Industrial fire brigades at refineries, tank farms and tunnels need to put water on a fire that is too hot, or too likely to explode, for people to approach. They need a tracked firefighting inspection robot: radio-controlled, fed by two hoses that it drags from a fire engine, with a steerable water monitor and an inspection camera. Brigades order one or two at a time, each with its own choice of monitor and radio, and repair them in their own workshops with ordinary tools. The robot works outdoors in mud, spray and radiant heat, must be able to cool itself with the monitor shut, and fires from level ground.

| Need | Target or limit |
|---|---|
| Volume | 60 a year |
| Size, parked, nozzle ahead | at most 2100 long, 1000 wide, 1550 mm high |
| Mass | at most 900 kg |
| Water | 80 L/s at 1.0 MPa at any aim; supply up to 1.2 MPa |
| Throw | 75 m |
| Aim | 40° to each side; −15° to 80° elevation |
| Water shut-off | within 5 s of the stop button or loss of power |
| Hose pull | 2.3 kN on each, up to 30° off straight back |
| Recovery | 2.3 kN at each of two rear points |
| Travel | 1.1 m/s; 30° slope; 200 mm step |
| Supply and drive | 48 V; 6 kW rated traction |
| Duty | 4 h mixed work on a charge |
| Camera | all-round view from 1.5 m |
| Protection | electrics IP67; certifiable for explosive gas |
| Must fit | monitors with 8 × M16 on 210 mm (DN125 PN16); 80 mm claw hose couplings |

The designer's answer:

## The jet is the real payload

Water at 1.0 MPa leaves at √(2 × 10⁶/1000) = 44.7 m/s. At 80 L/s it pushes back with 80 × 44.7 = 3.6 kN, about two fifths of the robot's weight. The jet's line passes 1055 mm above the ground.

Three other cases size the machine:

- **Hoses:** 2 × 2.3 = 4.6 kN, plus about 0.6 kN of rolling resistance.
- **Slope:** 900 kg on 30° asks 4.4 kN, so the hoses govern the drives.
- **Supply:** 1.2 MPa in the pipes.

## Layout and what loses

A sealed hull 520 mm wide lies between two 150 mm tracks. The battery sits forward, the electronics in the middle and the drives at the rear. Monitor and mast share a pedestal on the middle lid.

| Choice | Taken | Alternative | Why it loses |
|---|---|---|---|
| Track motors | lengthwise, right-angle reducers | in line with the sprockets | 2 × (140 + 249) = 778 mm; the hull has 504 inside, and 604 at the brief's full width |
| Jet moment | pressure limited by aim | 1.0 MPa at every aim | at −15° it tips with 4.4 kN m; even 900 kg restores only 4.3, or a thin 4.9 with ballast forward |
| Jet moment | pressure limited by aim | rear strut | must be lifted before every move, among the hoses |
| Monitor gearing | self-locking worm | spur gears | need a brake on each axis |
| Camera | lifting mast | fixed head | an eye at 1500 mm puts the head's top at 1551, just over the limit, and leaves it exposed on every drive |

## Keeping it on its tracks

Without ballast the robot weighs 780 kg by a piece-by-piece estimate. With the centre of mass an estimated 484 mm ahead of the last road wheel, that restores 780 × 9.81 × 0.484 = 3.7 kN m. A level jet at full pressure asks 3.6 × 1.055 = 3.8.

A normally closed reducing valve in the feed therefore holds 0.6 MPa. The worst moment is then 2.7 kN m, at −18°. A second solenoid releases 1.0 MPa from 16° upward, where the jet also presses down and the moment is 2.9 kN m. Flow follows the root of pressure: 80 × √0.6 = 62 L/s at the low setting.

If full pressure gets through at a low aim, the valve's 3 s can come too late. So 102 kg of ballast lie in the hull's nose, 1.18 m ahead of the last road wheel: 3.7 + 0.102 × 9.81 × 1.18 = 4.9 kN m stand against 4.4 at −18°. Eight ribs are welded to the sloping floor. Six plates of 9 kg are bolted on top. They lift out of the front hatch to trim the mass, or to let the electronics tray out over the ribs.

With the monitor panned 45°, the full-pressure jet tips sideways with about 2.1 kN m, against 882 × 9.81 × 0.375 = 3.2.

## Axes: what they need and what they get

| Axis | Needs | Has |
|---|---|---|
| Each track | 5.2 kN / 2 × 0.153 m = 398 N m | 9.55 N m × 45 × 0.94 ≈ 405; reducer good for 750 |
| Monitor pan, tilt | about 62 N m for nozzle weight and seals, to be tested | 5 N m × 52 × 0.45 = 117, rated at 100 |
| Nozzle sleeve | seal friction, to be tested | 500 N |
| Mast lift | under 10 kg, 100 N | 750 N |
| Camera pan | under 1 N m on a 30° slope | 3 N m |

**Track drive.** Two taper roller bearings in a separate housing carry the track's pull, so the reducer sees only torque. The hub sits on a 1:10 cone whose friction holds an estimated 830 N m against the 650 peak. Spring brakes hold 16 × 45 = 720 N m a side.

**Monitor swivels.** The jet's line crosses both axes, so it does not load the gears. It does load the bearings. They stand 57 mm apart, and the upper pan bearing takes 3.6 × 199/57 = 12.6 kN from a level jet, or 14.8 at −18° if the valve fails, on a static rating of 20.

**Nozzle.** Three vanes straighten the flow ahead of the baffle. The actuator pushes the sleeve 116 mm off its axis. With slide rings 98 mm apart, the sleeve would jam at a friction of 98/(2 × 116) = 0.42; PTFE rings have about 0.1.

## Running gear

Six road wheels a side carry about 8650/12 = 720 N each, or 740 at 900 kg. Every road wheel hangs on its own arm and shock, with 14 mm of travel down and 34 mm up; the first, on a shorter arm, has a little less. Stiffer springs sit at the two rear stations, where the jet loads the track, and at the two front ones, which carry the ballast. Each wheel is two discs that straddle the track's guide lugs. A screw sets the idler 12 mm either way.

## Water and hose pull

DN80 pipe with 5.5 mm walls sees 1.2 × 77.9/(2 × 5.5) = 8.5 MPa. Short-radius weld fittings are bought.

A foot under each inlet is bolted through the rear lid into the hull's rim, so the hoses pull on the hull and not on the pipe. The cooling-spray valve is tapped ahead of the main valve, so it works with the monitor shut. It opens without power, so a dead battery doesn't end the cooling.

## Pieces at 60 a year

This volume pays for laser programs, jigs and one casting pattern, but not for dies.

| Pieces | Material | Process | What it asks of the shape |
|---|---|---|---|
| Hull, lids | S235; walls 8, rim 19 mm | laser, fold, weld | sealing faces cut after welding |
| Ballast | S235; ribs 60, plates 20 mm | flame-cut, laser; ribs welded in | ribs follow the nose's slope |
| Covers | DC01, 2 mm; nose plate 3 | laser, fold | straight bends, corners welded |
| Arms, track plates | S355; 20 and 6 mm | laser, ream | flat profiles |
| Shafts, pins, axles | 42CrMo4 | turn, grind | round seats |
| Sprockets | 450 HB wear steel, 20 mm | laser | flat ring, bolted on |
| Wheels, nozzle barrel and sleeve | 6061-T6 | mostly turning | round bodies |
| Swivel housings | 6061-T6 | mill, turn seats | blends for the cutter |
| Waterway | stainless 304 | turn, saw, weld | seal bores cut after welding |
| Worm, wheel | 420 stainless, phosphor bronze | turn, cut teeth | throated wheel |
| Camera head | A356 | sand casting | draft, one core |

Motors, reducers, battery, shocks, tracks, valves, cameras and radios are bought.

The ballast ribs stand only 2 mm apart, so they go in one by one. Each is welded to the floor on its open side, flush in a bevel ground on its lower edge, before the next follows. The last is welded to its neighbour down their rear edges.

## Cables

The hull's cables leave through glands in the middle lid. Two coiled cables follow the mast. One trunk runs from the plinth to a junction box that turns with the monitor, and free loops go on from there to motors and nozzle. The trunk has slack for the whole pan range.

## Assembly and service

1. Weld, machine and paint the hull.
2. Fit drives, suspension and tracks.
3. Fit electronics, battery and ballast plates, then close the lids.
4. Bolt on pedestal and waterway, and shim the inlet feet.
5. Fit the covers, mast and bench-built monitor, then plug in the leads.

The battery lifts out of the front hatch with monitor and mast in place. The rear cover is slotted to lift off the inlets. The rear lid slides back once its posts and the shims under the feet are out. Only the middle cover needs the mast removed.

## Check against the brief

| Target | Verdict |
|---|---|
| 60 a year | met: no piece needs a die |
| Size | met: about 1894 × 900 × 1403 mm; the wider stance takes the width to the full 1000 |
| Mass | not yet shown: a piece-by-piece estimate gives 780 + 102 of ballast = 882 kg, only 2% under the limit; to be weighed with waterway, stance and nitrogen gear final |
| 80 L/s at any aim | missed: 62 L/s below 16°; is that enough for the buyer? Above it, probably short, to be tested: at Kv 220 the main valve alone takes (288/220)² = 1.7 bar of the 2 in hand, and check valves and bends take more. Valve, pipe and swivels must grow until all losses sum to under 2 bar |
| Throw | to be tested |
| Aim | met: about ±44° and −18° to 88° between switches |
| Shut-off | met by rating: the monitor's valve shuts in 3 s without power; only the cooling spray runs on. The surge this sends up the hoses must be worked out against the inlets' 16 bar |
| Hose pull | drives to be tested straight back, as 5.3 kN against 5.2 hangs on a guessed rolling resistance; pull to one side, feet and ground grip to be tested. Only with the monitor shut: the hoses' 4.6 × 0.522 = 2.4 kN m on top of the jet's 2.7 would tip the robot, which holds 4.9. So the controller opens the main valve only once the tracks have backed the hoses slack, and a pressure switch on that valve's outlet holds the brakes on above 0.05 MPa |
| Recovery | eyes met, at 2.4 MPa of the 225 that S235 yields at when 20 mm thick; the wall behind them to be tested |
| Speed | met with light hoses: 1.3 m/s at 3660 rpm; at full hose pull the rated 3000 rpm give 1.07, and 6 kW allow only 6 × 0.94/5.2 = 1.08. Does the buyer need 1.1 there? |
| Slope | drives to be tested: 4.3 + 0.6 = 4.9 kN against 5.3 leave 0.4 kN for the hoses, not their full pull; grip to be tested |
| Step | to be tested; the track under the idler is 222 mm up |
| 48 V, 6 kW | met: two 3 kW motors |
| 4 h | to be tested: 4.8 kWh allows 1.2 kW on average; full pull lasts about 40 minutes |
| Camera | met: eye at 1702 mm, ±180° |
| IP67 | to be tested |
| Radiant heat | not shown: the flow of the two spray heads through their 8 mm hoses must be worked out against the heat, then tested |
| Workshop repair | to be tried by a brigade: mostly keys and spanners, but wheel bearings need their discs warmed to 140 °C |
| Explosive gas | missed: open-air units are protected, but hull and boxes are not sized for an explosion inside, so it cannot be certified. Both must be kept under nitrogen above outside pressure (IEC 60079-2), with the hull's breather plugged and a flameproof switch that cuts the battery off when it drops. Bottle, regulator, lines to the boxes that turn and the gas lost by leaks are still to be worked out |
| Flange, couplings | met: 8 holes for M16 on 210 mm, 80 mm claws. A brigade's own monitor needs new tipping sums and pressure limits, its own radio a check of room and supply |

The main trade-off is that stability depends on a valve, a pressure transmitter and controller rules that are still to be written. Those rules also shut the water off at 6° of pitch. If the valve fails at full pressure and −18°, only the ballast is left: 4.9 kN m stand against 4.4 ahead, and 3.2 against 3.1 sideways. That is not yet proof: a robot 60 kg lighter than estimated holds only 3.0 sideways, and the wider waterway raises the jet and, with the nitrogen gear, has just 18 kg before it eats into the ballast. So the tracks must stand wider, for which the brief leaves 50 mm a side: 882 × 9.81 × 0.425 = 3.7. With all three in, the robot must be weighed and must stand a pull of at least 3.6 kN at the nozzle, at −18° ahead and panned; with losses under 2 bar, a failed valve passes more than 1.0 MPa.

The wider waterway, the wider stance and the nitrogen gear aren't in the model that follows. I won't release it before all three are in, the controller's rules are written, the pull at the nozzle is passed and the buyer has answered on the 62 L/s and the speed at full hose pull.

design.py (build123d, millimetres) builds the pieces and their assembly, and ends with product, the parts list, where each made piece names the folder of its shop programs. Part 1 of 5:

FILE: design.py
"""Tracked firefighting and inspection robot. The nose points to -y; its left track lies at +x."""
from collections import defaultdict
from contextlib import contextmanager
from math import acos, asin, atan2, copysign, cos, degrees, hypot, pi, radians, sin, sqrt, tan

from build123d import *


def polar(r, angle, about=(0, 0)):
    return about[0] + r * cos(radians(angle)), about[1] + r * sin(radians(angle))


def bolt_circle(d, count, start=0):
    return [polar(d / 2, start + 360 * k / count) for k in range(count)]


def corners(u, v, about=(0, 0)):
    return [(about[0] + i * u, about[1] + j * v) for i, j in ((1, 1), (-1, 1), (-1, -1), (1, -1))]


def both_sides(points):
    """Closes half an outline by its mirror image in u."""
    return [*points, *[(-p[0], *p[1:]) for p in reversed(points)]]


X, Y, Z = Vector(1, 0, 0), Vector(0, 1, 0), Vector(0, 0, 1)
CENTRE = [(0, 0)]
STANDING, HANGING = (Align.CENTER, Align.CENTER, Align.MIN), (Align.CENTER, Align.CENTER, Align.MAX)

# ---- Materials
S235, S355, DC01, C45, CRMO = "mild steel S235", "structural steel S355", "steel DC01", "steel C45", "alloy steel 42CrMo4"
INOX, ALU, EPDM = "stainless steel 304", "aluminium 6061-T6", "rubber EPDM"

# ---- Standard parts, by thread size; every screw without a lock nut is set in medium thread locker
CLEAR = {3: 3.4, 4: 4.5, 5: 5.5, 6: 6.6, 8: 9, 10: 11, 12: 13, 16: 18}
SHEET_HOLE = 7  # coarse clearance for M6 in folded sheet
EDGE_BREAK = 0.3  # on cut edges that a hand meets
CAP_HEAD = {3: (5.5, 2.5), 4: (7, 3), 5: (8.5, 4), 6: (10, 5), 8: (13, 6), 10: (16, 8), 12: (18, 10), 16: (24, 14)}  # across, key
BUTTON_HEAD = {4: (7.6, 2.2, 2.5), 5: (9.5, 2.75, 3), 6: (10.5, 3.3, 4), 8: (14, 4.4, 5)}  # across, high, key
HEX_HEAD = {10: (16, 6.4), 16: (24, 10)}  # across flats, high
WASHER = {8: (8.4, 16, 1.6), 10: (10.5, 20, 2)}  # bore, outside, thickness
BEARING_FIT = 0.01  # interference of a pressed bearing ring: ground k5 on the shaft, N7 in the housing; shoulders, clips and caps locate it
BONDED_SEAL = {6: (6.7, 11, 1), 10: (10.7, 16, 1.5)}  # bore, outside, thickness; steel ring and lip as one

# ---- Hull
HULL_X, HULL_FRONT, HULL_REAR, HULL_FLOOR, HULL_TOP = 260, -780, 778, 160, 440
GLACIS = 160
WALL_T, WALL_BEND, RIM_T, LID_T = 8, 12, 19, 9.5  # rim and lids are faced from 20 and 10 mm plate
INSIDE_X, INSIDE_FLOOR, RIM_Z = HULL_X - WALL_T, HULL_FLOOR + WALL_T, HULL_TOP - RIM_T
BELLY_LINE = [(HULL_FRONT, RIM_Z), (HULL_FRONT, HULL_FLOOR + GLACIS), (HULL_FRONT + GLACIS, HULL_FLOOR), (HULL_REAR, HULL_FLOOR), (HULL_REAR, RIM_Z)]
BAY_YS, HATCH, LID = (-519, 0, 519), 440, 514  # battery, electronics and drive bay
LID_SCREW_X, THIN_GASKET_T = 244, 1.2
LID_GROOVE, LID_GASKET = (446, 460, 3.2), (446, 456, 4)  # inside, outside, height; beyond the groove a lid closes on 27 mm of faced steel
LID_SCREWS = [*both_sides([(LID_SCREW_X, k * LID_SCREW_X / 2) for k in range(-2, 3)]), *corners(80, LID_SCREW_X)]  # none lies under the feed pipe
LID_TOP = HULL_TOP + LID_T
LID_PLATE, LID_FIELD = 10, (436, 436, 10)  # the middle lid is faced only round the field that carries its bosses
BULKHEAD_YS, WINDOW, WINDOW_Z = (-264, 228), (450, 200), 298  # the electronics tray passes the windows
PORT_X, PORT_Z = 150, 360  # where the cables pass them
ISOLATOR_AT, CHARGER_AT, REAR_PORT_D = (-55, 340), (55, 340), 32  # x, z on the rear wall
TOW_X, TOW_Z, TOW_T = 170, 250, 20
PORT_GROOVE, BREATHER_AT = (40, 48, 2.3), (100, -205)  # O-rings of 3 mm cord seal their flanges, and a membrane vents the hull
POST_HEX, POST_X, END_POST_YS, MIDDLE_POST_YS = 16, 238, (-60, 179), (-30, 205)  # they carry the covers, and screw into the lids outside the gaskets
POST_YS = [[bay + y for y in ys] for bay, ys in zip(BAY_YS, (END_POST_YS, MIDDLE_POST_YS, END_POST_YS[:1]))]
GLAND_X, GLAND_YS = 208, (-190, -145, -100, -55, 55, 100, 145, 190, 0)  # two rows in the middle lid
LID_GLANDS = [(s * GLAND_X, y) for s in (1, -1) for y in GLAND_YS]
BATTERY_Y, BATTERY_SCREWS, RAIL_T = -450, (205, 110), 20
BALLAST_YS, BALLAST_TOP, BALLAST_RIB_T, BALLAST_XS = (-765, -602), 300, 60, [62 * k - 217 for k in range(8)]  # ribs in the nose; with the plates out, the tray passes over them
BALLAST_HORN = (-739, 410)  # y, z: ahead of the hatch the ribs reach up under the rim
BALLAST_Y, BALLAST_PLATE, BALLAST_PLATES, BALLAST_SCREWS = -668, (424, 132, 20), 6, both_sides([(155, 0)])  # the plates pass the front hatch
TRAY_FEET = both_sides([(190, -190), (75, 190)])
REAR_SCREW_XS, REAR_SCREW_Z = (-40, 40), HULL_TOP - 10

# ---- Track drives; z runs outward along the axle from the hull's side, x to the rear
SPROCKET, SPROCKET_TEETH, SPROCKET_ROOT, SPROCKET_TIP, SPROCKET_T = (697, 268), 16, 143, 160, 20
SPROCKET_SCREWS, HUB_PILOT = bolt_circle(105, 8), 75
DRIVE_RATIO = 45  # on 16 teeth of 60 mm pitch: 1.07 m/s at the rated 3000 rpm, 1.3 m/s at 3660
HOUSING_SPIGOT, HOUSING_FLANGE, HOUSING_D, HOUSING_Z = 106, 160, 120, (-22, 0, 15, 66)
HOUSING_SCREWS, SEAL_COVER_SCREWS, SEAL_COVER_T = bolt_circle(140, 6, 30), bolt_circle(105, 6), 12
HOUSING_GROOVE = (108, 121.4, 3.9)  # for an O-ring of 5 mm cord; the flange sits on bare steel, with sealant round its screws
DOWEL_R, DOWEL_ANGLE, DOWEL, DOWEL_TOP = 70, 60, (8, 20), 13  # reamed through flange and wall together
HOUSING_DOWELS = corners(*polar(DOWEL_R, DOWEL_ANGLE))
CLOCKING_DOWEL, CLOCKING_SLOT = (8, 32), (10, 8.1, 14)  # the first runs on into a radial slot of the gearbox, which the spigot centres
TAPER_BORE, TAPER_D, TAPER_T, TAPER_Z = 50, 90, 21.75, (-16, 58)  # two 30210 bearings, face to face
TAPER_FIT = 0.04  # their interference: p6 on the shaft, P7 in the housing
SHIM_T, COVER_RING_Z = 0.5, -4  # the shim is chosen for 0.05 of end play; O-ring of 2 mm cord
SHAFT_END_D, SHAFT_Z, HUB_Z, END_PLATE_T = 45, (-130, 143), (86, 146), 15
HUB_CONE, HUB_CONE_Z = 1 / 10, 84  # the end bolt's 50 kN draw the hub up its cone, where friction alone holds 830 N m
DRIVE_KEY, DRIVE_KEY_SINK, DRIVE_KEY_ROOM = (14, 9), 5.5, 3.8  # DIN 6885
HUB_KEY, REDUCER_KEY = (47, 114, 50), (SHAFT_END_D, -77, 100)  # shaft diameter, z, length; the long one bears 60 MPa, 96 at peak torque
HUB_KEYWAY, REDUCER_KEYWAY = (key[0] / 2 + DRIVE_KEY_ROOM for key in (HUB_KEY, REDUCER_KEY))
MOTOR_FACE, MOTOR_FRAME, MOTOR_LENGTH, MOTOR_SCREW = (-155, 0, -78), 130, 175, 51.5

# ---- Running gear; places are (y, z)
TRACK_X, TRACK_W, TRACK_PITCH, TRACK_BAND, TRACK_TREAD, TRACK_GUIDE = 375, 150, 60, 23, 12, 20
TRACK_SINK = 0.4  # the wheels press into the rubber
ROAD_D, ROLLER_D, IDLER_D = 135, 105, 190
ROAD_WHEELS = [(y, TRACK_BAND + TRACK_TREAD + ROAD_D / 2) for y in (-590, -306, -106, 94, 294, 508)]
IDLER, LEAD_WHEEL, ROLLERS = (-756, 352), (-704, 184), [(-318, 440), (200, 440)]
SPROCKET_Z, SPROCKET_PHASE = TRACK_X - SPROCKET_T / 2 - HULL_X, 0
DISC_FROM, DISC_W, DISC_FLOOR, DISC_LIP = 35, 30, 25, 3  # a wheel is two discs, each side of the guide lugs
WHEEL_BEARING = (20, 47, 20.6)  # 3204-2RS: sealed, and its two rows take the tilt from the guide lugs
DISC_FIT, CAP_NIP = 0.05, 0.1  # the seat stays tight up to 110 C and closes the bearing's C4 play to a light preload; the cap clamps the ring
AXLE_D, AXLE_SHANKS = WHEEL_BEARING[0] + BEARING_FIT, (24.8, 28)  # a road axle's inner and outer shank
BEARING_END, AXLE_WASHER = DISC_FROM + DISC_LIP + WHEEL_BEARING[2], (8.4, 23, 4)  # DIN 6340
CAP_D, CAP_T, CAP_SCREWS = 72, 3, bolt_circle(60, 5, 90)
PLATE_GAP, PLATE_T, PLATE_TOP, PLATE_LOW, PLATE_REAR = 54, 6, 405, 250, 545
PIN_D, PIN_SPIGOT, STANDOFF_D, STANDOFF_SPIGOT = 25, 18, 38, 20
PIN_PLAY, AXLE_GRIP = 0.04, 0.05  # of a pin in its bushes, and of a road axle in its arm
ARM_T, ARM_BOSS_D, ARM_BUSH = 20, 42, (32, 20, 39, 3.5)  # bush: outside, length, flange, its thickness
ARM_BOSS_L = PLATE_GAP - 2 * ARM_BUSH[3] - 0.2
ARM_WHEEL, ARM_EYE, SHOCK_LEAN = (180, -177.5), (122, -85), 10  # from the pivot
FRONT_WHEEL, FRONT_EYE, FRONT_LEAN = (ROAD_WHEELS[0][0] - LEAD_WHEEL[0], ROAD_WHEELS[0][1] - LEAD_WHEEL[1]), (100, -5), 17
SHOCK_L, SHOCK_SEATS, SHOCK_SEAT_D, EYE_SLEEVE_D = 145, (39, 126), 50, 14  # at ride height
EYE_PLAY = 0.06  # of a sleeve in its eye as ground; the zinc leaves 0.04
SHOCK_BUSH_D, SHOCK_BUSH_FIT, SHOCK_BUSH_BORE = 12, 0.04, 10.06  # ISO 3547, 10 x 12 x 20, flush in an arm; pressed in, its bore closes to 10.02
SHOCK_DROOP, SHOCK_BUMP, SHOCK_PISTON = 11, 24, (98, 104)  # the weight takes 11 of the 35 mm stroke: a wheel drops 14 and rises 34
SHOCK_COIL, FIRM_COIL, FIRM_STATIONS = (48, 6.5, 6.5), (48, 7, 6), (1, 2, 5, 6)  # across, wire, turns; 760 and 930 MPa with Wahl's factor at full bump
SHOCK_BUFFER = (10.5, 25, 32)  # bore, outside, height; it takes the last 13 mm with up to 6 kN, and on the last axle the jet's moment
PIVOTS = [(y - ARM_WHEEL[0], z - ARM_WHEEL[1]) for y, z in ROAD_WHEELS[1:]]
STATIONS = [(LEAD_WHEEL, FRONT_EYE, FRONT_LEAN), *[(pivot, ARM_EYE, SHOCK_LEAN) for pivot in PIVOTS]]
SHOCK_FEET = [(pivot[0] + eye[0], pivot[1] + eye[1]) for pivot, eye, lean in STATIONS]
SHOCK_HEADS = [polar(SHOCK_L, 90 - station[2], foot) for station, foot in zip(STATIONS, SHOCK_FEET)]
MOUNTS = [*PIVOTS, (-610, 398), (-470, 398), (-190, 368), (105, 368), (400, 368)]
TENSION, YOKE_TAIL, YOKE_H, YOKE_SCREWS = 12, 166, 56, [(144, -16), (144, 16)]  # the idler is set within 12 either way
YOKE_PLAY = 0.6  # between the plates; its screws draw it against the outer one
SPANNER_WINDOW, SPANNER_WINDOW_Y = (50, 64), -477  # a 24 mm spanner swings 60 degrees in it, on bolt and lock nut
NUT_BLOCK_Y, NUT_BLOCK_T, NUT_BLOCK_SCREWS = -515, 25, [(0, -26), (0, 26)]

# ---- Battery and electronics
BATTERY, BATTERY_POLES = (380, 290, 215), {"plus": -150, "data": -18, "charge": 18, "minus": 150}
TRAY, TRAY_NECK, TRAY_T, BUFFER_H = 424, (100, 14), 5, 20
TRAY_TOP = INSIDE_FLOOR + RAIL_T + BUFFER_H + TRAY_T
MODULES = {  # wide, long, high, sockets; places on the tray, and the track drivers' beside it
    "Track driver": ((100, 150, 55, 6), [(170, 100), (-170, 100)]),
    "Contactor": ((60, 60, 70, 4), [(0, 150)]),
    "Fuse block": ((44, 85, 35, 6), [(30, 65)]),
    "Safety barrier": ((36, 70, 50, 2), [(-40, 65)]),
    "Converter": ((76, 100, 45, 8), [(150, -40)]),
    "Circuit breaker": ((30, 60, 45, 2), [(72, 145)]),
    "Main controller": ((110, 100, 45, 12), [(0, -45)]),
    "Data radio": ((60, 70, 25, 2), [(140, -140)]),
    "Video unit": ((70, 80, 35, 6), [(-140, -135)]),
}
ON_TRAY = [name for name in MODULES if name != "Track driver"]
BOARD_T, BOARD_LIFT = 1.6, 10
SWITCH_BOARD, SWITCH_BOARD_AT = (160, 96), (0, -155)
SWITCH_PLUGS = {"supply": (-58, 38), "bus": (-28, 38), "stop": (-4, 38), "main valve": (28, 38), "contactor": (56, 38), "left lamp": (55, -38), "beacon": (33, -38),
                "valve": (11, -38), "left brake": (-11, -38), "right brake": (-33, -38), "right lamp": (-55, -38)}
MOTOR_BOARD, MOTOR_BOARD_AT = (140, 96), (-141, -38)
MOTOR_PLUGS = dict(zip(("motor 3", "input 1", "input 2", "input 3", "input 4", "supply", "motor 1", "motor 2"),
                       [(x, y) for y in (-38, 38) for x in (45, 15, -15, -45)]), bus=(40, 16))

# ---- Pedestal and waterway
DECK, PAN_Y = 640, -86
PIPE_D, PIPE_WALL, ELBOW_R, TEE_ARM = 88.9, 5.5, 76.2, 85.7  # DN80 pipe and short-radius weld fittings to ASME B16.9
PIPE_BORE = PIPE_D - 2 * PIPE_WALL
PIPE_Z, TEE_Y, INLET_X, INLET_SLOT = 522, 678, TEE_ARM + ELBOW_R, 112
MAIN_VALVE_Y, MAIN_VALVE_L, MAIN_VALVE_D, MAIN_VALVE_SCREWS = 380, 160, 138, bolt_circle(116, 4, 45)
MAIN_VALVE_GROOVE, PILOT_UP = (83, 91, 2.3), 84  # O-rings of 3 mm cord in its faces; pilots and solenoids lie on top
VALVE_FLANGE_T, VALVE_FLANGE_L = 14, 30  # a weld neck keeps the seam's heat from the face
FEED_Y, SPOOL_Y = PAN_Y + ELBOW_R, MAIN_VALVE_Y + MAIN_VALVE_L / 2 + VALVE_FLANGE_L
FEED_L, SPOOL_L = 2 * MAIN_VALVE_Y - SPOOL_Y - FEED_Y, TEE_Y - TEE_ARM - SPOOL_Y
FEED_DRAIN, SPOOL_DRAIN, CURTAIN_PORT = (140, 45), (60, 135), (60, 0)  # along the pipe, and round it from +x downward
PORT_HOLE, PORT_SOCKET_D, PORT_SOCKET_H = 22, 25, 14  # welded sockets with 19 of thread, Rp 1/4 to ISO 7-1
PORT_STEM, PORT_GAP = 13, 3  # wrenched tight on sealant, a fitting's R 1/4 stem is 10 in and its shoulder stays clear
INLET_FOOT_Y, INLET_FOOT_SCREWS = BAY_YS[2] + LID_SCREW_X, both_sides([(82, 0)])  # the feet share the rear lid's four last screws
INLET_FOOT, INLET_EAR, INLET_SHIM_T = (188, 20), 15, 3  # the shim is chosen so that the pipe lies free of strain
G3, G3_PITCH, G14, G14_PITCH = 87.88, 2.309, 13.16, 1.337  # pipe threads G 3 and G 1/4, ISO 228
NIPPLE_D, NIPPLE_SEAT, NIPPLE_L = 108, 22, 50
PEDESTAL_X, PEDESTAL_FOOT, PEDESTAL_YS, PEDESTAL_TOP, PEDESTAL_T = 130, 190, (-190, 224), DECK - 3, 6
PEDESTAL_SCREWS, LID_BOSS_D = [(s * 168, y) for s in (1, -1) for y in (-165, -45, 75, 195)], 25
WEB_YS, PEDESTAL_PORT = (-176, 30), (130, 560)
DOUBLER_T, NUT_BAR_T = 20, 10
FLANGE_D, FLANGE_T, FLANGE_Z, FLANGE_BOLTS = 250, 24, 670, bolt_circle(210, 8)  # drilled as EN 1092-1 DN125 PN16
NECK_D, WATERWAY_D, FLANGE_GAP, GASKET_T = 112, 80, 2, 2.5

# ---- Covers and what they carry
COVER_X, COVER_T, COVER_LOW, NOSE_Y, NOSE_T = 263, 2, 432, -790, 3
COVER_FLAT, COVER_FRONT = COVER_X - 2 * COVER_T, NOSE_Y + NOSE_T
SEAM_YS, SEAM = (-58, 440), 1
FRONT_BREAK, FRONT_SLOPE, REAR_BREAK, REAR_SLOPE = -667, 9, 520, 13
FRONT_EDGE = DECK - (FRONT_BREAK - COVER_FRONT) * tan(radians(FRONT_SLOPE))
REAR_EDGE = DECK - (HULL_REAR - REAR_BREAK) * tan(radians(REAR_SLOPE))
HOOD_X, HOOD_TOP, HOOD_END, HOOD_SIDE, HOOD_TAIL = 90, 683, -575, 55, 40  # the last two are angles
LAMP_X, LAMP_Z, LAMP_D, LAMP_THREAD = 203, 535, 88, 60
NOSE_CAMERA_Z, NOSE_WINDOW, NOSE_CAMERA_SCREWS, GUARD_T = 618, 76, corners(40, 42), 1.5
BOX_X, BOX_ZS, BOX_TAPER, BOX_NOSE_R = 111, (392, 548), 24, 65
BOX_LINE = [(-BOX_X, NOSE_Y - 1), (0, NOSE_Y - 1 - BOX_X / tan(radians(BOX_TAPER))), (BOX_X, NOSE_Y - 1)]
BOX_WINDOW, BOX_WINDOW_ZS, BOX_FRAME_T = 70, (410, 456), 5
BOX_SCREWS = corners(93, 40, (0, 490))
SCANNER_Y, SCANNER_SCREWS, SPEAKER_Z, SPEAKER_SCREW_X, SCANNER_PORT = -880, bolt_circle(50, 3, 90), 500, 26, (55, 470)
BEACON_AT, BEACON_OUT = (412, 590), 29
SPRAY_HEADS, SPRAY_RISER = [(200, -86), (-200, 16)], 95
SPRAY_PAD_T = 5  # stiffens the cover under the tall head
AERIAL_X, AERIAL_ALONG, DATA_AERIAL, VIDEO_AERIAL = 198, 176, 455, 665
REAR_FITTING_X, REAR_FITTING_Z = 45, 525  # stop button and rear camera

# ---- Mast, camera head and gas probe
MAST_Y, COLUMN, COLUMN_T, COLUMN_TOP = 159, (136, 154), 3, 1286
FOOT, FOOT_X, FOOT_T, FOOT_SCREWS = (312, 170), 26, 10, corners(90, 42)  # it carries column and probe post
FOOT_TOP = PEDESTAL_TOP + FOOT_T
FOOT_PORTS, LIFT_SCREWS = [(-34, -34), (-34, 34)], corners(11, 11)
TUBE, TUBE_WALL, TUBE_R, TUBE_ZS, TUBE_CAP_T, LIFT_PIN_Z, LIFT_STROKE = 100, 4, 6, (746, 1282), 6, 1186, 350
GUIDE_T, GUIDE_PLAY, TUBE_PLAY, GUIDE_SCREW_Y = 20, 2, 1, 30  # the play takes 1 mm of weld shrinkage and 70 K of heat
GUIDE = [side - 2 * COLUMN_T - GUIDE_PLAY for side in COLUMN]
GUIDE_AT, PLUNGER_L = (GUIDE_PLAY / 2 - 0.04, 0.04 - GUIDE_PLAY / 2), 22  # four plungers keep the slider on two walls of the column
GUIDE_Z, COLUMN_SEAM_X, LIP_SCREW_X = COLUMN_TOP - GUIDE_T / 2 - 2, -37, -52
COLUMN_PLUGS = ((45, 796), (0, 1197))  # screws close the oil holes in its front and its left side
PAN_UNIT_D, PAN_UNIT_SCREWS, PAN_HUB_SCREWS, PAN_HUB_H = 70, bolt_circle(84, 4, 45), bolt_circle(42, 4, 45), 10
HEAD_BASE, HEAD_BASE_T = (130, 284), 6
HEAD_Z = TUBE_ZS[1] + TUBE_CAP_T + PAN_HUB_H + HEAD_BASE_T
HEAD_ROWS = [(-156, 80, 70, 12, 94), (-142, 92, 84, 10, 99), (55, 92, 64, 48, 86), (150, 92, 80, 14, 76)]  # y, half width, half floor, crease, top
HEAD_WALL, HEAD_EYE, HEAD_EYE_THREAD, MICROPHONE_AT = 5, (33, 48), 62, (36, -120)
HEAD_VENTS, HEAD_VENT, HEAD_VENT_LEAN = [(-86 + 16 * k, 55) for k in range(7)], (22, 6), 60
HEAD_SCREWS, HEAD_DRAINS = both_sides([(57, -90), (57, 124)]), corners(40, 85)
HEAD_MOUTH, HEAD_PARTING, HEAD_DRAFT = (96, 260), 54, 1.2
PLINTH_X, PLINTH_YS, PLINTH_BEVEL, PLINTH_PILLAR, PLINTH_SCREWS = 210, (-109, 118), 27, 60, corners(112, 66)
PLINTH_TOP = FOOT_TOP + PLINTH_PILLAR + COVER_T
PLINTH_EARTH = (159, 649)  # x, z of the bonding screw in its front
PROBE_AT, PROBE_POST, PROBE_WALL, PROBE_R, PROBE_POST_L, PROBE_CAP_T = (152, 10), 45, 2, 3, 450, 15
DECK_PORTS, GROMMET_D = both_sides([(PROBE_AT[0], MAST_Y + PROBE_AT[1])]), 20  # for the cables of probe and monitor
TRUNK_BOW = (-250, 135, 960)  # the monitor's trunk has 550 between its glands, and bends on 6 diameters or more at full pan

# ---- Monitor swivels, the same for pan and tilt; z runs from the limit ring into the housing
PAN_Z, PAN_CLOCKING, RETURN_RISE, ELEVATION = 832, 12, 15, 8
PAN_LIMITS, TILT_LIMITS = (-54, 54), (-90, 36)  # limit screws on the ring, for 45 degrees to each side and -18 to 90 of elevation
RING_D, RING_TOP, RING_T, RING_HOLES, LIMIT_R = 168, 6, 10, 20, 77
SWIVEL_D, SWIVEL_ZS, SWIVEL_FLANGE_T, WELD_NECK = 138, (7, 91), 12, 4
SWIVEL_NUT_Z, NECK_FACE = SWIVEL_ZS[1] + SWIVEL_FLANGE_T, RING_TOP - RING_T
SWIVEL_END, NECK_END = SWIVEL_NUT_Z + WELD_NECK, NECK_FACE - SWIVEL_FLANGE_T
WELD_STOCK = 0.4  # left on the flanges' faces, pilots and seal bores until their pipes are welded on
NECK_SCREWS, SWIVEL_STUDS = bolt_circle(120, 8, 22.5), bolt_circle(124, 8, 22.5)
SWIVEL_BEARING, SWIVEL_BEARING_ZS = (85, 110, 13), (17, 74)  # 61817; the jet puts 9 and 12.6 kN on a static rating of 20
CLIP_Z, SWIVEL_PILOT = SWIVEL_BEARING_ZS[1] + SWIVEL_BEARING[2], SWIVEL_BEARING[1] - 0.1
SPIGOT_BORE, SOCKET_D, SOCKET_Z, SPIGOT_ZS, LIP_D = 72, 84, 94, (-12, 102), 94
NOSE_PLAY, WEEP_D, WEEP_DEPTH = 0.4, 3, 22  # the turning nose has 0.2 a side, and the jet shifts it by 0.11
LIP_PLAY, LIP_LEAD, LIP_LEAD_ANGLE = 0.4, 2, 20  # the dust ring's lip runs clear under the jet, and a cone leads the ring into the housing
WATER_RING_ZS, DUST_RING_Z = (-8, 98), 11.5  # O-rings of 3 mm cord
MODULE, WHEEL_TEETH, WHEEL_FACE, WORM_D, BACKLASH = 2, 52, 16, 24, 0.24
HELIX = degrees(asin(MODULE / WORM_D))  # 4.8 degrees: the worm locks itself
WHEEL_D, WORM_LEAD = MODULE * WHEEL_TEETH / cos(radians(HELIX)), pi * MODULE / cos(radians(HELIX))
WHEEL_ROOT, THROAT_D = WHEEL_D / 2 - 1.25 * MODULE, WORM_D + 2.5 * MODULE
WORM_Y, WORM_Z, WORM_THREAD, WORM_SHOULDER, WORM_END, KNOB_PIN_Z = 64.2, 47, 16, 48, 96, 87
WORM_BEARING, WORM_CASE, WORM_CASE_X, WORM_HEX, WORM_SOCKET = (17, 35, 10), 60, 62, 10, 14
WORM_SEAT, WORM_PLAY = WORM_BEARING[1] + 0.01, 0.03  # two 7003 AC face to face slide in an H6 bore, shimmed to this end play; each bears 8 kN of thrust, and takes 2.9
WORM_RACE = (29, 22.8)  # where their rings part, on the worm's side and on the far one
WORM_MOTOR_SCREWS, WORM_COVER_SCREWS, WORM_COVER_T, WORM_MOTOR_L = corners(24, 24), bolt_circle(46, 4), 10, 200
WHEEL_HUB_D, WHEEL_BORE, WHEEL_HUB_ZS = 95, SWIVEL_BEARING[0] + 0.1, (SWIVEL_BEARING_ZS[0] + SWIVEL_BEARING[2], SWIVEL_BEARING_ZS[1])
WORM_MOTOR_GLAND = (-72, 0, WORM_MOTOR_L - 40)
WHEEL_KEY, WHEEL_KEY_FLOOR, WHEEL_KEYWAY = (8, 5, 28), 39.5, 44.7  # DIN 6885-3
SENSOR_LUG, SENSOR_LUG_ZS, SENSORS = (44, 87), (22, 32), [polar(LIMIT_R, -90 + a) for a in (-9, 9)]
SENSOR_REACH = 20.2  # set on its thread to 0.8 above the limit screws
STOP_RIB = 10  # under the sensor lug; the limit screws' heads meet it 1 to 3 degrees past each end, with 2 kN at peak torque
STOP_ANGLE = degrees(asin((STOP_RIB + CAP_HEAD[5][0]) / 2 / LIMIT_R))
LOOP_Z, CROSS_L = PAN_Z + SWIVEL_END + ELBOW_R, SWIVEL_END - NECK_END
TILT_Y, TILT_Z = polar(2 * ELBOW_R, 180 - RETURN_RISE, (PAN_Y, LOOP_Z))
CONE_Z = FLANGE_Z + FLANGE_T + FLANGE_GAP

# ---- Junction box behind the elbow; x and y from the pan axis
JUNCTION, JUNCTION_AT, JUNCTION_WALL, CASE_FLOOR, CASE_LID_T = (162, 204, 50), (26, 108, 1087), 11, 10, 5
JUNCTION_SCREWS = [(i * (JUNCTION[0] - JUNCTION_WALL) / 2, j * (JUNCTION[1] - JUNCTION_WALL) / 2) for i, j in ((-1, 0), (-1, 1), (0, 1), (1, 1), (1, 0), (1, -1))]
JUNCTION_BACK_SCREWS, JUNCTION_SINK, JUNCTION_LID_T = [(-72, -93), (0, -93)], 18.5, 8  # behind the elbow the lid is screwed from the back; it slides out upward
JUNCTION_GLAND_YS, JUNCTION_GLAND_Z, JUNCTION_BOARD_Y = (43, 5, -33, -71), 26, -12
JUNCTION_FEET, JUNCTION_SOLE, BRACKET_T, BRACKET_XS = (-32, 20), 18, 5, (-8, 76)
BRACKET_SCREWS = corners(16, 21, (22, WORM_Z))

# ---- Nozzle; z runs along the jet from the outlet elbow, x to the left
BARREL_D, BARREL_BORE, BARREL_SLIDE_D, BARREL_STEP, BARREL_END, WIPER_Z = 116, 76, 100, 185, 345, 280
SLEEVE_ZS, SLEEVE_DS, FOG_TEETH, FOG_SLOT, FOG_DEPTH, FOG_BORE = (248, 345, 390), (136, 172), 36, 6, 11, 146
SLEEVE_SKIRT, SLIDE_RING_ZS, SLIDE_RING_W = 211, (229, 327), 9.7  # the rod would lock the sleeve at a friction of 0.42; PTFE has 0.1
OUTLET_END, OUTLET_RING_Z = 62, 58  # the O-ring seals radially, so the barrel is backed off up to a turn until its case stands upright
SOLID_JET, WIDE_FOG = -15, 25  # the sleeve's ends: forward its bore reaches 34 past the mouth and gathers the water, back it frees the 120 degree cone
VANE_Z, VANE_T, VANE_D, BAFFLE_Z, BAFFLE_WEB, STEM_D, STEM_BOLT_D = OUTLET_END + 2, 24, 80, 316, 30, 20, 10.5
BARREL_THREAD, BARREL_LOCK_Z = (NIPPLE_SEAT + 1, NIPPLE_L - 3), 37
BARREL_FLAT, SLEEVE_FLAT, SADDLE, SADDLE_Z, SADDLE_SCREWS = 54, 82, (40, 36), 164, corners(12, 10)
CASE_X, CASE_H, ROD_X, RAM_PORT_D = 90, 46, 116, 20.5
CASE_LINE = [(-36, 135, 4), (136, 135, 4), (136, 150, 4), (112, 205, 30), (112, 315, 4), (-36, 315, 4)]  # up, along the jet
CASE_ROOM = [(-26, 145, 9), (102, 145, 9), (102, 305, 9), (-26, 305, 9)]
CASE_SCREWS = [(-31, 140), (50, 140), (129, 141), (107, 225), (107, 310), (50, 310), (-31, 310), (-31, 225)]
CASE_GLAND_ZS = (250, 284)
FLAME_SENSOR_AT = (20, 120, 206)  # over the barrel and 26 lower, to pass the camera head at every pan
FLAME_BRACKET, FLAME_BRACKET_T, FLAME_GLAND_UP = 48, 3, 72
FLAME_SCREWS = [(100, FLAME_SENSOR_AT[2] + along) for along in (-15, 15)]
LUG_Z, LUG_T, LUG_H, LUG_SCREWS = 355, 14, 44, both_sides([(12, 0)])
GAUGE_Z, GAUGE_ANGLE, GAUGE_FLAT = 14, 10, 52
GREASE_Z, GREASE_FLAT, GREASE_LAND = 311, 75, 14

# ---- Brass-tipped set screw that locks the barrel on its thread
SET_SCREW_BRASS_D = 6  # thread, major diameter
SET_SCREW_BRASS_L = 12  # length with the tip
SET_SCREW_BRASS_PITCH = 1  # thread pitch, coarse
SET_SCREW_BRASS_KEY = 3  # hexagon socket, across flats
SET_SCREW_BRASS_SOCKET = 3.5  # socket depth
SET_SCREW_BRASS_TIP = 2.9  # tip diameter
SET_SCREW_BRASS_OUT = 1.4  # how far the tip stands out
SET_SCREW_BRASS_IN = 1.4  # how deep the tip sits in the screw


# ======== Sketches and features that many pieces share

def outline(points, plane=Plane.XY, bevel=False):
    """Sketch through the corners (u, v); a third value rounds that corner, or chamfers it."""
    if sum(a[0] * b[1] - b[0] * a[1] for a, b in zip(points, [*points[1:], points[0]])) < 0:
        points = points[::-1]
    spots, turns, edges = [Vector(p[0], p[1]) for p in points], [], []
    for k, (point, spot) in enumerate(zip(points, spots)):
        size = point[2] if len(point) > 2 else 0
        back, on = (spots[k - 1] - spot).normalized(), (spots[(k + 1) % len(spots)] - spot).normalized()
        half = radians(back.get_angle(on)) / 2
        leg = size if bevel else size / tan(half)
        turns.append((spot + back * leg, spot + on * leg))
        if size and bevel:
            edges.append(Edge.make_line(*turns[-1]))
        elif size:
            edges.append(Edge.make_three_point_arc(turns[-1][0], spot + (back + on).normalized() * (size / sin(half) - size), turns[-1][1]))
    edges += [Edge.make_line(a[1], b[0]) for a, b in zip(turns, [*turns[1:], turns[0]]) if (a[1] - b[0]).length > 1e-6]
    face = Face(Wire.combine(edges, tol=1e-5)[0])
    return plane * (face if face.normal_at().Z > 0 else -face)


def rectangle(width, height, radius=0, plane=Plane.XY, about=(0, 0)):
    return outline([(*p, radius) for p in corners(width / 2, height / 2, about)], plane)


def half_section(points):
    """Sketch to revolve about z: corners (diameter, z), with a chamfer as third value."""
    return outline([(p[0] / 2, *p[1:]) for p in points], Plane.XZ, bevel=True)


def groove(d, floor, z0, wide):
    return [(d, z0), (floor, z0), (floor, z0 + wide), (d, z0 + wide)]


def bent_section(path, t, r, plane):
    """Section of a bent sheet that lies to the left of path, with the inside radius r."""
    spots = [Vector(*p) for p in path]
    lefts = [Z.cross((b - a).normalized()) for a, b in zip(spots, spots[1:])]
    near, far = [], []
    for spot, a, b in zip(spots, [lefts[0], *lefts], [*lefts, lefts[-1]]):
        turn, across = a.cross(b).Z, spot + (a + b) * (t / (1 + a.dot(b)))
        radii = (0, 0) if abs(turn) < 1e-9 else (r + t, r) if turn > 0 else (r, r + t)
        near.append((spot.X, spot.Y, radii[0]))
        far.append((across.X, across.Y, radii[1]))
    return outline(near + far[::-1], plane)


def edge_flange(a, b, angle, t, rim, normal=Z):
    """Folds a sheet's edge a-b away from its outer face, at a radius of t. rim: the flange's corners from b round to a."""
    a, b = Vector(a), Vector(b)
    along = (b - a).normalized()
    out = along.cross(normal)
    centre, facing = a - normal * 2 * t, normal * cos(radians(angle)) + out * sin(radians(angle))
    revolve(Face(Wire.make_polygon([a, b, b - normal * t, a - normal * t])), Axis(centre, along), angle)
    start = centre + facing * 2 * t
    rim = [Vector(p) - facing * (Vector(p) - start).dot(facing) for p in rim]
    extrude(Face(Wire.make_polygon([start, start + (b - a), *rim])), amount=t, dir=-facing)
    return rim, facing


def side_flanges(a, b, angle, t, rim, normal=Z):
    """An edge flange at +x and its mirror image at -x."""
    other = lambda p: Vector(-Vector(p).X, Vector(p).Y, Vector(p).Z)
    edge_flange(other(b), other(a), angle, t, [other(p) for p in reversed(rim)], other(normal))
    return edge_flange(a, b, angle, t, rim, normal)


def brushed(blank):
    """A folded sheet with the cut edges of both its skins broken."""
    with BuildPart() as sheet:
        add(blank)
        beside, rims = defaultdict(list), []
        for face in sheet.faces():
            for edge in face.edges():
                beside[edge].append(face)
        skins = list(sheet.faces().sort_by(SortBy.AREA)[-1:])
        skins.append(min((face for face in sheet.faces().filter_by(GeomType.PLANE) if face != skins[0] and face.area > skins[0].area / 2),
                         key=lambda face: (face.center() - skins[0].center()).length))
        for face in skins:  # each skin runs on through the bends
            for edge in face.outer_wire().edges():
                other = next(other for other in beside[edge] if other != face)
                if other.normal_at(edge @ 0.5).dot(face.normal_at(edge @ 0.5)) < 0.9:
                    rims.append(edge)
                elif other not in skins:
                    skins.append(other)
        chamfer([edge for edge in rims if edge.length > 1.8 * COVER_T], EDGE_BREAK)  # the bend reliefs are welded shut
    return sheet.part


def at(origin, z=Z, x=None):
    """A place whose z points the given way."""
    z = Vector(z)
    return Location(Plane(origin, x_dir=x if x is not None else Y if abs(z.X) > 0.9 else X, z_dir=z))


def holes(points, d, top, depth=None, place=Location()):
    """Holes down from z = top, to z = 0 unless a depth is given."""
    with Locations(*[place * Pos(u, v, top) for u, v in points]):
        Cylinder(d / 2, depth or top, align=HANGING, mode=Mode.SUBTRACT)


def boss(d, z0, z1, points=((0, 0),), place=Location()):
    with Locations(*[place * Pos(u, v, z0) for u, v in points]):
        Cylinder(d / 2, z1 - z0, align=STANDING)


def hexagon(across, z=0):
    return outline(bolt_circle(across / cos(pi / 6), 6), Plane.XY.offset(z))


# ======== Standard parts

def make_cap_screw(d, length):
    head, key = CAP_HEAD[d]
    with BuildPart() as screw:
        revolve(half_section([(0, -length), (d, -length), (d, 0), (head, 0), (head, d), (0, d)]))
        extrude(hexagon(key, d), amount=-0.55 * d, mode=Mode.SUBTRACT)
    return screw.part


def make_button_screw(d, length):
    head, high, key = BUTTON_HEAD[d]
    with BuildPart() as screw:
        revolve(half_section([(0, -length), (d, -length), (d, 0), (head, 0), (0.9 * head, 0.4 * high), (0.5 * head, high), (0, high)]))
        extrude(hexagon(key, high), amount=-0.6 * high, mode=Mode.SUBTRACT)
    return screw.part


def make_sunk_screw(d, length):
    with BuildPart() as screw:
        revolve(half_section([(0, -length), (d, -length), (d, -0.62 * d), (2.24 * d, 0), (0, 0)]))
        extrude(hexagon(2 * d / 3), amount=-0.44 * d, mode=Mode.SUBTRACT)
    return screw.part


def make_set_screw(d, length):
    with BuildPart() as screw:
        boss(d, -length, 0)
        extrude(hexagon(d / 2), amount=-0.6 * d, mode=Mode.SUBTRACT)
    return screw.part


def make_set_screw_brass_screw():
    up = (Align.CENTER, Align.CENTER, Align.MIN)
    with BuildPart() as screw:
        with Locations((0, 0, SET_SCREW_BRASS_OUT)):
            Cylinder(SET_SCREW_BRASS_D / 2, SET_SCREW_BRASS_L - SET_SCREW_BRASS_OUT, align=up)
        chamfer(screw.edges().filter_by(GeomType.CIRCLE), 0.6 * SET_SCREW_BRASS_PITCH)
        with Locations((0, 0, SET_SCREW_BRASS_OUT)):
            Cylinder(SET_SCREW_BRASS_TIP / 2, SET_SCREW_BRASS_IN, align=up, mode=Mode.SUBTRACT)
        with BuildSketch(Plane.XY.offset(SET_SCREW_BRASS_L)):
            RegularPolygon(SET_SCREW_BRASS_KEY / 2, 6, major_radius=False)
        extrude(amount=-SET_SCREW_BRASS_SOCKET, mode=Mode.SUBTRACT)
    return screw.part


def make_set_screw_brass_tip():
    with BuildPart() as tip:
        Cylinder(SET_SCREW_BRASS_TIP / 2, SET_SCREW_BRASS_OUT + SET_SCREW_BRASS_IN, align=(Align.CENTER, Align.CENTER, Align.MIN))
        chamfer(tip.edges().sort_by(Axis.Z)[0], 0.08 * SET_SCREW_BRASS_TIP)
    return tip.part


def make_hex_bolt(d, length):
    with BuildPart() as bolt:
        boss(d, -length, 0)
        extrude(hexagon(HEX_HEAD[d][0]), amount=HEX_HEAD[d][1])
    return bolt.part


def make_nut(d, across, high):
    with BuildPart() as nut:
        extrude(hexagon(across), amount=high)
        holes(CENTRE, d, high)
    return nut.part


def make_ring(bore, d, high):
    """A washer, a circlip or one ring of a bearing."""
    with BuildPart() as ring:
        boss(d, 0, high)
        holes(CENTRE, bore, high)
    return ring.part


def make_lock_nut(d, across, high):
    with BuildPart() as nut:
        add(make_nut(d, across, high))
        revolve(half_section([(d, high), (across - 1, high), (max(across - 3, d + 1), high + 0.3 * d), (d, high + 0.3 * d)]))
    return nut.part


def make_circlip(groove, d, t):
    with BuildPart() as clip:
        add(make_ring(groove, d, t))
        extrude(rectangle(d / 2, 3, about=(d / 2, 0)), amount=t, mode=Mode.SUBTRACT)
    return clip.part


def make_o_ring(bore, cord):
    with BuildPart() as ring:
        Torus((bore + cord) / 2, cord / 2)
    return ring.part


def make_lip_seal(shaft, d, wide):
    """As fitted; free, its jacket is 0.25 larger and its lip 1 smaller."""
    with BuildPart() as seal:
        revolve(half_section([(shaft + 2, 0), (d, 0), (d, wide), (d - 3, wide), (d - 3, 2), (shaft + 4, 2), (shaft + 4, wide - 1),
                              (shaft, wide - 1), (shaft, wide - 3)]))
    return seal.part


def make_key(wide, high, length):
    with BuildPart() as key:
        with BuildSketch():
            SlotOverall(length, wide)
        extrude(amount=high)
    return key.part


def make_dowel(d, length):
    with BuildPart() as dowel:
        revolve(half_section([(0, 0), (d + 0.01, 0, 0.8), (d + 0.01, length, 0.8), (0, length)]))  # m6
    return dowel.part


def make_gland(d, cable):
    with BuildPart() as gland:
        revolve(half_section([(0, -8), (d, -8), (d, 5.5), (d + 4, 5.5), (d + 4, 24, 3), (0, 24)]))
        extrude(hexagon(d + 3), amount=3.5)
        holes(CENTRE, cable, 24, 32)
    return gland.part


def make_standoff(d, across, length, stud):
    with BuildPart() as standoff:
        extrude(hexagon(across), amount=length)
        boss(d, -stud, 0)
        holes(CENTRE, d, length, 2 * d)
    return standoff.part


# ======== Hull: one sealed, welded tub with three hatches

def make_hull_belly():
    with BuildPart() as belly:
        extrude(bent_section(BELLY_LINE, WALL_T, WALL_BEND, Plane.YZ), amount=INSIDE_X, both=True)
        holes([ISOLATOR_AT, CHARGER_AT], REAR_PORT_D + 0.5, WALL_T, place=at((0, HULL_REAR, 0), -Y))
    return belly.part


def make_hull_side():
    with BuildPart() as side:
        extrude(outline([BELLY_LINE[0], *[(*p, WALL_BEND + WALL_T) for p in BELLY_LINE[1:-1]], BELLY_LINE[-1]]), amount=WALL_T)
        holes(MOUNTS, STANDOFF_SPIGOT + 0.3, WALL_T)
        holes([SPROCKET], HOUSING_SPIGOT + 0.5, WALL_T)
        holes(HOUSING_SCREWS, CLEAR[10], WALL_T, place=Pos(*SPROCKET))
        holes(HOUSING_DOWELS, DOWEL[0], WALL_T, place=Pos(*SPROCKET))
    return side.part


def hatch_ring(inner, outer, high):
    with BuildPart() as ring:
        extrude(rectangle(outer, outer, 10 + (outer - HATCH) / 2), amount=high)
        extrude(rectangle(inner, inner, 10 + (inner - HATCH) / 2), amount=high, mode=Mode.SUBTRACT)
    return ring.part


def make_hull_rim():
    with BuildPart() as rim:
        extrude(outline(both_sides([(HULL_X, HULL_FRONT, 2), (HULL_X, HULL_REAR, 2)])), amount=RIM_T)
        for y in BAY_YS:
            extrude(rectangle(HATCH, HATCH, 10, about=(0, y)), amount=RIM_T, mode=Mode.SUBTRACT)
            holes(LID_SCREWS, 8, RIM_T, 15, Pos(0, y))
            add(Pos(0, y, RIM_T - LID_GROOVE[2]) * hatch_ring(*LID_GROOVE), mode=Mode.SUBTRACT)
        holes([(x, REAR_SCREW_Z - RIM_Z) for x in REAR_SCREW_XS], 6, 0, 16, at((0, HULL_REAR, 0), Y, -X))
    return rim.part


def make_bulkhead():
    with BuildPart() as wall:
        extrude(outline(both_sides([(INSIDE_X, INSIDE_FLOOR, 15), (INSIDE_X, RIM_Z, 15)]), bevel=True), amount=WALL_T)
        extrude(rectangle(*WINDOW, 30, about=(0, WINDOW_Z)), amount=WALL_T, mode=Mode.SUBTRACT)
    return wall.part


def make_tow_eye():
    with BuildPart() as eye:
        extrude(outline([(0, -45), (80, -35, 30), (80, 35, 30), (0, 45)]), amount=TOW_T)
        holes([(45, 0)], 30, TOW_T)
    return eye.part


def make_battery_rail():
    with BuildPart() as rail:
        extrude(rectangle(36, 2 * BATTERY_SCREWS[1] + 50, 3), amount=RAIL_T)
        holes([(0, -BATTERY_SCREWS[1]), (0, BATTERY_SCREWS[1])], 10, RAIL_T)
    return rail.part


def make_ballast_rib():
    """Its lower edge lies on the nose's slope, clear of the bends."""
    (front, rear), slope, low = BALLAST_YS, HULL_FRONT + GLACIS + HULL_FLOOR + WALL_T * sqrt(2), INSIDE_FLOOR + 6
    with BuildPart() as rib:
        extrude(outline([(front, BALLAST_HORN[1]), (front, slope - front), (slope - low, low), (rear, low), (rear, BALLAST_TOP),
                         (BALLAST_HORN[0], BALLAST_TOP), BALLAST_HORN]), amount=BALLAST_RIB_T)
        holes(CENTRE, 12, 0, 34, at((BALLAST_Y, BALLAST_TOP, BALLAST_RIB_T / 2), Y))
    return rib.part


def make_ballast_plate():
    wide, long, t = BALLAST_PLATE
    with BuildPart() as plate:
        extrude(rectangle(wide, long, 3), amount=t)
        holes(BALLAST_SCREWS, CLEAR[12], t)
    return plate.part


def make_tray_pad():
    with BuildPart() as pad:
        extrude(rectangle(50, 50, 5), amount=RAIL_T)
        holes(CENTRE, 6, RAIL_T)
    return pad.part


def lid_plate(post_ys):
    with BuildPart() as lid:
        extrude(rectangle(LID, LID, 15), amount=LID_T)
        holes(LID_SCREWS, CLEAR[8], LID_T)
        holes(both_sides([(POST_X, y) for y in post_ys]), 8, LID_T)
    return lid.part


def make_end_lid():
    return lid_plate(END_POST_YS)


def make_middle_lid():
    with BuildPart() as lid:
        add(lid_plate(MIDDLE_POST_YS))
        extrude(rectangle(*LID_FIELD), amount=LID_T - LID_PLATE)
        holes(PEDESTAL_SCREWS, CLEAR[10], LID_T, LID_PLATE)
        holes([*LID_GLANDS, BREATHER_AT], 16, LID_T, LID_PLATE)  # M16 x 1.5
    return lid.part


def make_lid_boss():
    """Blind, and welded all round under the lid: no screw of the pedestal opens the hull."""
    with BuildPart() as nut:
        boss(LID_BOSS_D, -28, 0)
        holes(CENTRE, 10, 0, 20)
    return nut.part


def make_lid_gasket():
    return hatch_ring(*LID_GASKET)


def make_cover_post():
    length = DECK - COVER_T - LID_TOP
    with BuildPart() as post:
        extrude(hexagon(POST_HEX), amount=length)
        holes(CENTRE, 6, length, 18)
        holes(CENTRE, 8, 22)
    return post.part


def make_hull_standoff():
    length = TRACK_X - PLATE_GAP / 2 - PLATE_T - HULL_X
    with BuildPart() as standoff:
        revolve(half_section([(0, -6), (STANDOFF_SPIGOT, -6, 0.5), (STANDOFF_SPIGOT, 0), (STANDOFF_D, 0, 0.5), (STANDOFF_D, length, 1),
                              (PIN_SPIGOT, length, 0.5), (PIN_SPIGOT, length - 6), (0, length - 6)]))
        holes(CENTRE, 12, length, 34)
    return standoff.part


# ======== Track drives

def make_bearing_housing():
    inner, seat, flange, outer = HOUSING_Z
    with BuildPart() as housing:
        revolve(half_section([(80, inner), (HOUSING_SPIGOT - 0.05, inner, 1), (HOUSING_SPIGOT - 0.05, seat), (HOUSING_FLANGE, seat, 0.5),
                              (HOUSING_FLANGE, flange, 1), (HOUSING_D, flange), (HOUSING_D, outer, 0.5), (TAPER_D - TAPER_FIT, outer, 1),
                              (TAPER_D - TAPER_FIT, TAPER_Z[0]), (80, TAPER_Z[0])]))
        holes(HOUSING_SCREWS, CLEAR[10], flange)
        holes(HOUSING_DOWELS, DOWEL[0], flange)
        add(make_ring(*HOUSING_GROOVE), mode=Mode.SUBTRACT)
        holes(SEAL_COVER_SCREWS, 6, outer, 19)
    return housing.part


def make_seal_cover():
    nose, pilot = TAPER_Z[1] + SHIM_T - HOUSING_Z[3], TAPER_D - 0.15
    with BuildPart() as cover:
        revolve(half_section([(80, nose), (pilot, nose, 0.5), *groove(pilot, TAPER_D - 3, COVER_RING_Z - 1.4, 2.8), (pilot, 0), (HOUSING_D, 0),
                              (HOUSING_D, SEAL_COVER_T, 1), (72, SEAL_COVER_T, 0.5), (72, 4), (60, 4), (60, 0), (80, 0)]))
        holes(SEAL_COVER_SCREWS, CLEAR[6], SEAL_COVER_T)
    return cover.part


def key_seat(d, z):
    return at((d / 2 - DRIVE_KEY_SINK, 0, z), X, Z)


def hub_cone(z):
    """The corner (diameter, z) on the cone of shaft and hub."""
    return TAPER_BORE + TAPER_FIT - HUB_CONE * (z - HUB_CONE_Z), z

def make_drive_shaft():
    end, seat, collar = SHAFT_END_D - 0.03, TAPER_BORE + TAPER_FIT, (TAPER_Z[0] + TAPER_T, TAPER_Z[1] - TAPER_T)
    tip = hub_cone(SHAFT_Z[1] - 1)
    with BuildPart() as shaft:
        revolve(half_section([(0, SHAFT_Z[0]), (end, SHAFT_Z[0], 1), (end, TAPER_Z[0]), (seat, TAPER_Z[0], 1), (seat, collar[0]),
                              (60, collar[0]), (60, collar[1]), (seat, collar[1]), hub_cone(HUB_CONE_Z), tip, (tip[0] - 2, SHAFT_Z[1]), (0, SHAFT_Z[1])]))
        holes(CENTRE, 16, SHAFT_Z[1], 38)
        for d, z, length in (HUB_KEY, REDUCER_KEY):
            add(key_seat(d, z) * make_key(*DRIVE_KEY, length), mode=Mode.SUBTRACT)
    return shaft.part


def keyway(wide, reach, z0, z1):
    extrude(rectangle(reach, wide, plane=Plane.XY.offset(z0), about=(reach / 2, 0)), amount=z1 - z0, mode=Mode.SUBTRACT)


def make_sprocket_hub():
    with BuildPart() as hub:
        revolve(half_section([(*hub_cone(HUB_Z[0]), 0.5), (128, HUB_Z[0], 1), (128, SPROCKET_Z, 1), (HUB_PILOT - 0.3, SPROCKET_Z),
                              (HUB_PILOT - 0.3, HUB_Z[1], 1), (*hub_cone(HUB_Z[1]), 0.5)]))
        holes(SPROCKET_SCREWS, 10, SPROCKET_Z)
        keyway(DRIVE_KEY[0], HUB_KEYWAY, *HUB_Z)
    return hub.part


def make_sprocket():
    with BuildPart() as sprocket:
        with BuildSketch():
            Circle(SPROCKET_ROOT)
            with PolarLocations(0, SPROCKET_TEETH, SPROCKET_PHASE - 90):
                add(outline(both_sides([(14, SPROCKET_ROOT - 2), (7, SPROCKET_TIP, 4)])))
            Circle(HUB_PILOT / 2, mode=Mode.SUBTRACT)
            with PolarLocations(100, 8, 22.5):
                Circle(22, mode=Mode.SUBTRACT)
        extrude(amount=SPROCKET_T)
        holes(SPROCKET_SCREWS, CLEAR[10], SPROCKET_T)
    return sprocket.part


def make_end_plate():
    return make_ring(17, 65, END_PLATE_T)


def make_taper_cup():
    with BuildPart() as cup:
        revolve(half_section([(73.5, 0), (TAPER_D, 0, 1), (TAPER_D, 17), (83.2, 17)]))
    return cup.part


def make_taper_cone():
    with BuildPart() as cone:
        revolve(half_section([(TAPER_BORE, 1.75), (60, 1.75), (74.3, 3.3), (83.1, 17), (67, TAPER_T), (TAPER_BORE, TAPER_T, 1)]))  # with its rollers
    return cone.part


def make_reducer_case():
    face = at(MOTOR_FACE, -X)
    with BuildPart() as case:
        extrude(rectangle(140, 160, 20, Plane.XY.offset(-WALL_T)), amount=-140)
        boss(120, -90, -20, place=face)
        extrude(rectangle(MOTOR_FRAME, MOTOR_FRAME, 10, Plane(face)), amount=-22)
        holes(CENTRE, HOUSING_SPIGOT, -WALL_T, 15)
        holes(CENTRE, 70.1, -WALL_T, 132.1)
        holes(CENTRE, 104, -29.9, 20.2)
        holes(HOUSING_SCREWS, 10, -WALL_T, 22)
        with BuildSketch(Plane.XY.offset(-WALL_T)):
            with Locations(HOUSING_DOWELS[0]):
                SlotOverall(*CLOCKING_SLOT[:2], rotation=DOWEL_ANGLE)
        extrude(amount=-CLOCKING_SLOT[2], mode=Mode.SUBTRACT)
        holes(CENTRE, 110.05, 0, 6, face)
        holes(CENTRE, 40.1, 0, 125, face)
        holes(CENTRE, 82, -54.9, 20.2, face)
        holes(corners(MOTOR_SCREW, MOTOR_SCREW), 8, 0, 22, face)
    return case.part


def make_reducer_output():
    with BuildPart() as sleeve:
        boss(70, -140, -24)
        boss(100, -50, -30)
        holes(CENTRE, SHAFT_END_D, -24, 110)
        keyway(DRIVE_KEY[0], REDUCER_KEYWAY, -134, -24)
    return sleeve.part


def make_reducer_input():
    with BuildPart() as pinion:
        boss(40, -119, -7)
        boss(80, -75, -55)
        holes(CENTRE, 22, -7, 33)
        keyway(6, 13.8, -40, -7)
    return pinion.part


def make_track_motor_stator():
    with BuildPart() as stator:
        extrude(rectangle(MOTOR_FRAME, MOTOR_FRAME, 10), amount=MOTOR_LENGTH)
        for spot in corners(MOTOR_FRAME / 2, MOTOR_FRAME / 2):
            extrude(rectangle(48, 48, 10, Plane.XY.offset(14), spot), amount=MOTOR_LENGTH, mode=Mode.SUBTRACT)
        boss(110, -5, 0)
        holes(corners(MOTOR_SCREW, MOTOR_SCREW), CLEAR[8], 14)
        holes(CENTRE, 22.1, MOTOR_LENGTH, MOTOR_LENGTH + 5)
        holes(CENTRE, 72, 155.1, 135.2)
    return stator.part


def make_track_motor_rotor():
    with BuildPart() as rotor:
        boss(22, -40, MOTOR_LENGTH + 60)
        boss(70, 20, 155)
        boss(95, MOTOR_LENGTH + 8, MOTOR_LENGTH + 16)
        extrude(rectangle(6, 6, plane=Plane.XY.offset(-38), about=(10.5, 0)), amount=28)
    return rotor.part


def make_track_motor_brake():
    with BuildPart() as brake:
        revolve(half_section([(24, 0), (118, 0), (118, 48, 2), (24, 48), (24, 16.3), (98, 16.3), (98, 7.7), (24, 7.7)]))
    return brake.part


def make_track_motor_encoder():
    with BuildPart() as encoder:
        revolve(half_section([(24, 0), (70, 0), (70, 26, 3), (0, 26), (0, 14), (24, 14)]))
    return encoder.part


# ======== Running gear

def make_plate_blank(slot):
    y, z = IDLER
    towers = [p for u, v in ROLLERS for p in ((u - 45, PLATE_TOP, 15), (u - 20, v + 25, 20), (u + 20, v + 25, 20), (u + 45, PLATE_TOP, 15))]
    scallops = [p for u, v in reversed(PIVOTS) for p in ((u + 48, PLATE_LOW + 18, 15), (u + 26, PLATE_LOW, 20), (u - 18, PLATE_LOW, 20), (u - 36, PLATE_LOW + 18, 15))]
    u, v = LEAD_WHEEL
    with BuildPart() as plate:
        extrude(outline([(y - 42, z - 35, 20), (y - 42, z + 40, 20), (y + 65, z + 72, 30), (-445, z + 72, 15), (-425, PLATE_TOP, 15), *towers,
                         (PLATE_REAR - 45, PLATE_TOP, 20), (PLATE_REAR, PLATE_TOP - 45, 20), (PLATE_REAR, PLATE_LOW + 18, 20), *scallops,
                         (u + 55, PLATE_LOW + 18, 25), (u + 18, v - 25, 22), (u - 22, v - 25, 22), (u - 42, v + 90, 30)]), amount=PLATE_T)
        with BuildSketch():
            with Locations(IDLER):
                SlotCenterToCenter(2 * TENSION, slot + 0.4)
                with Locations(*YOKE_SCREWS):
                    SlotCenterToCenter(2 * TENSION, CLEAR[8])
        extrude(amount=PLATE_T, mode=Mode.SUBTRACT)
        holes([LEAD_WHEEL, *ROLLERS], WHEEL_BEARING[0] + 0.3, PLATE_T)
        holes(SHOCK_HEADS, 10.3, PLATE_T)
        holes(NUT_BLOCK_SCREWS, CLEAR[8], PLATE_T, place=Pos(NUT_BLOCK_Y, z))
        holes(MOUNTS, CLEAR[12], PLATE_T)
    return plate.part


def make_side_plate():
    with BuildPart() as plate:
        add(make_plate_blank(AXLE_SHANKS[1]))
        extrude(rectangle(*SPANNER_WINDOW, 5, about=(SPANNER_WINDOW_Y, IDLER[1])), amount=PLATE_T, mode=Mode.SUBTRACT)
    return plate.part


def make_inner_plate():
    with BuildPart() as plate:
        add(make_plate_blank(AXLE_SHANKS[0]))
        holes(MOUNTS, PIN_SPIGOT + 0.3, PLATE_T)
    return plate.part


def make_pivot_pin():
    spigot = PIN_SPIGOT - 0.2
    with BuildPart() as pin:
        revolve(half_section([(CLEAR[12], -PLATE_T - 5), (spigot, -PLATE_T - 5, 0.5), (spigot, 0), (PIN_D - PIN_PLAY, 0), (PIN_D - PIN_PLAY, PLATE_GAP, 0.5),
                              (CLEAR[12], PLATE_GAP)]))
    return pin.part


def wrap(circles):
    """For circles (centre, radius) in anticlockwise order: the angles at which a taut band meets and leaves each."""
    leaves = [degrees(atan2(b[1] - a[1], b[0] - a[0]) - acos((r - s) / hypot(b[0] - a[0], b[1] - a[1])))
              for (a, r), (b, s) in zip(circles, [*circles[1:], circles[0]])]
    return [(centre, r, meets, meets + (leave - meets) % 360) for (centre, r), meets, leave in zip(circles, [leaves[-1], *leaves], leaves)]


def band_outline(circles, grow=0):
    arcs = [[polar(r + grow, angle, centre) for angle in (a, (a + b) / 2, b)] for centre, r, a, b in wrap(circles)]
    with BuildSketch() as band:
        with BuildLine():
            for arc, following in zip(arcs, [*arcs[1:], arcs[0]]):
                ThreePointArc(*arc)
                Line(arc[2], following[0])
        make_face()
    return band.sketch
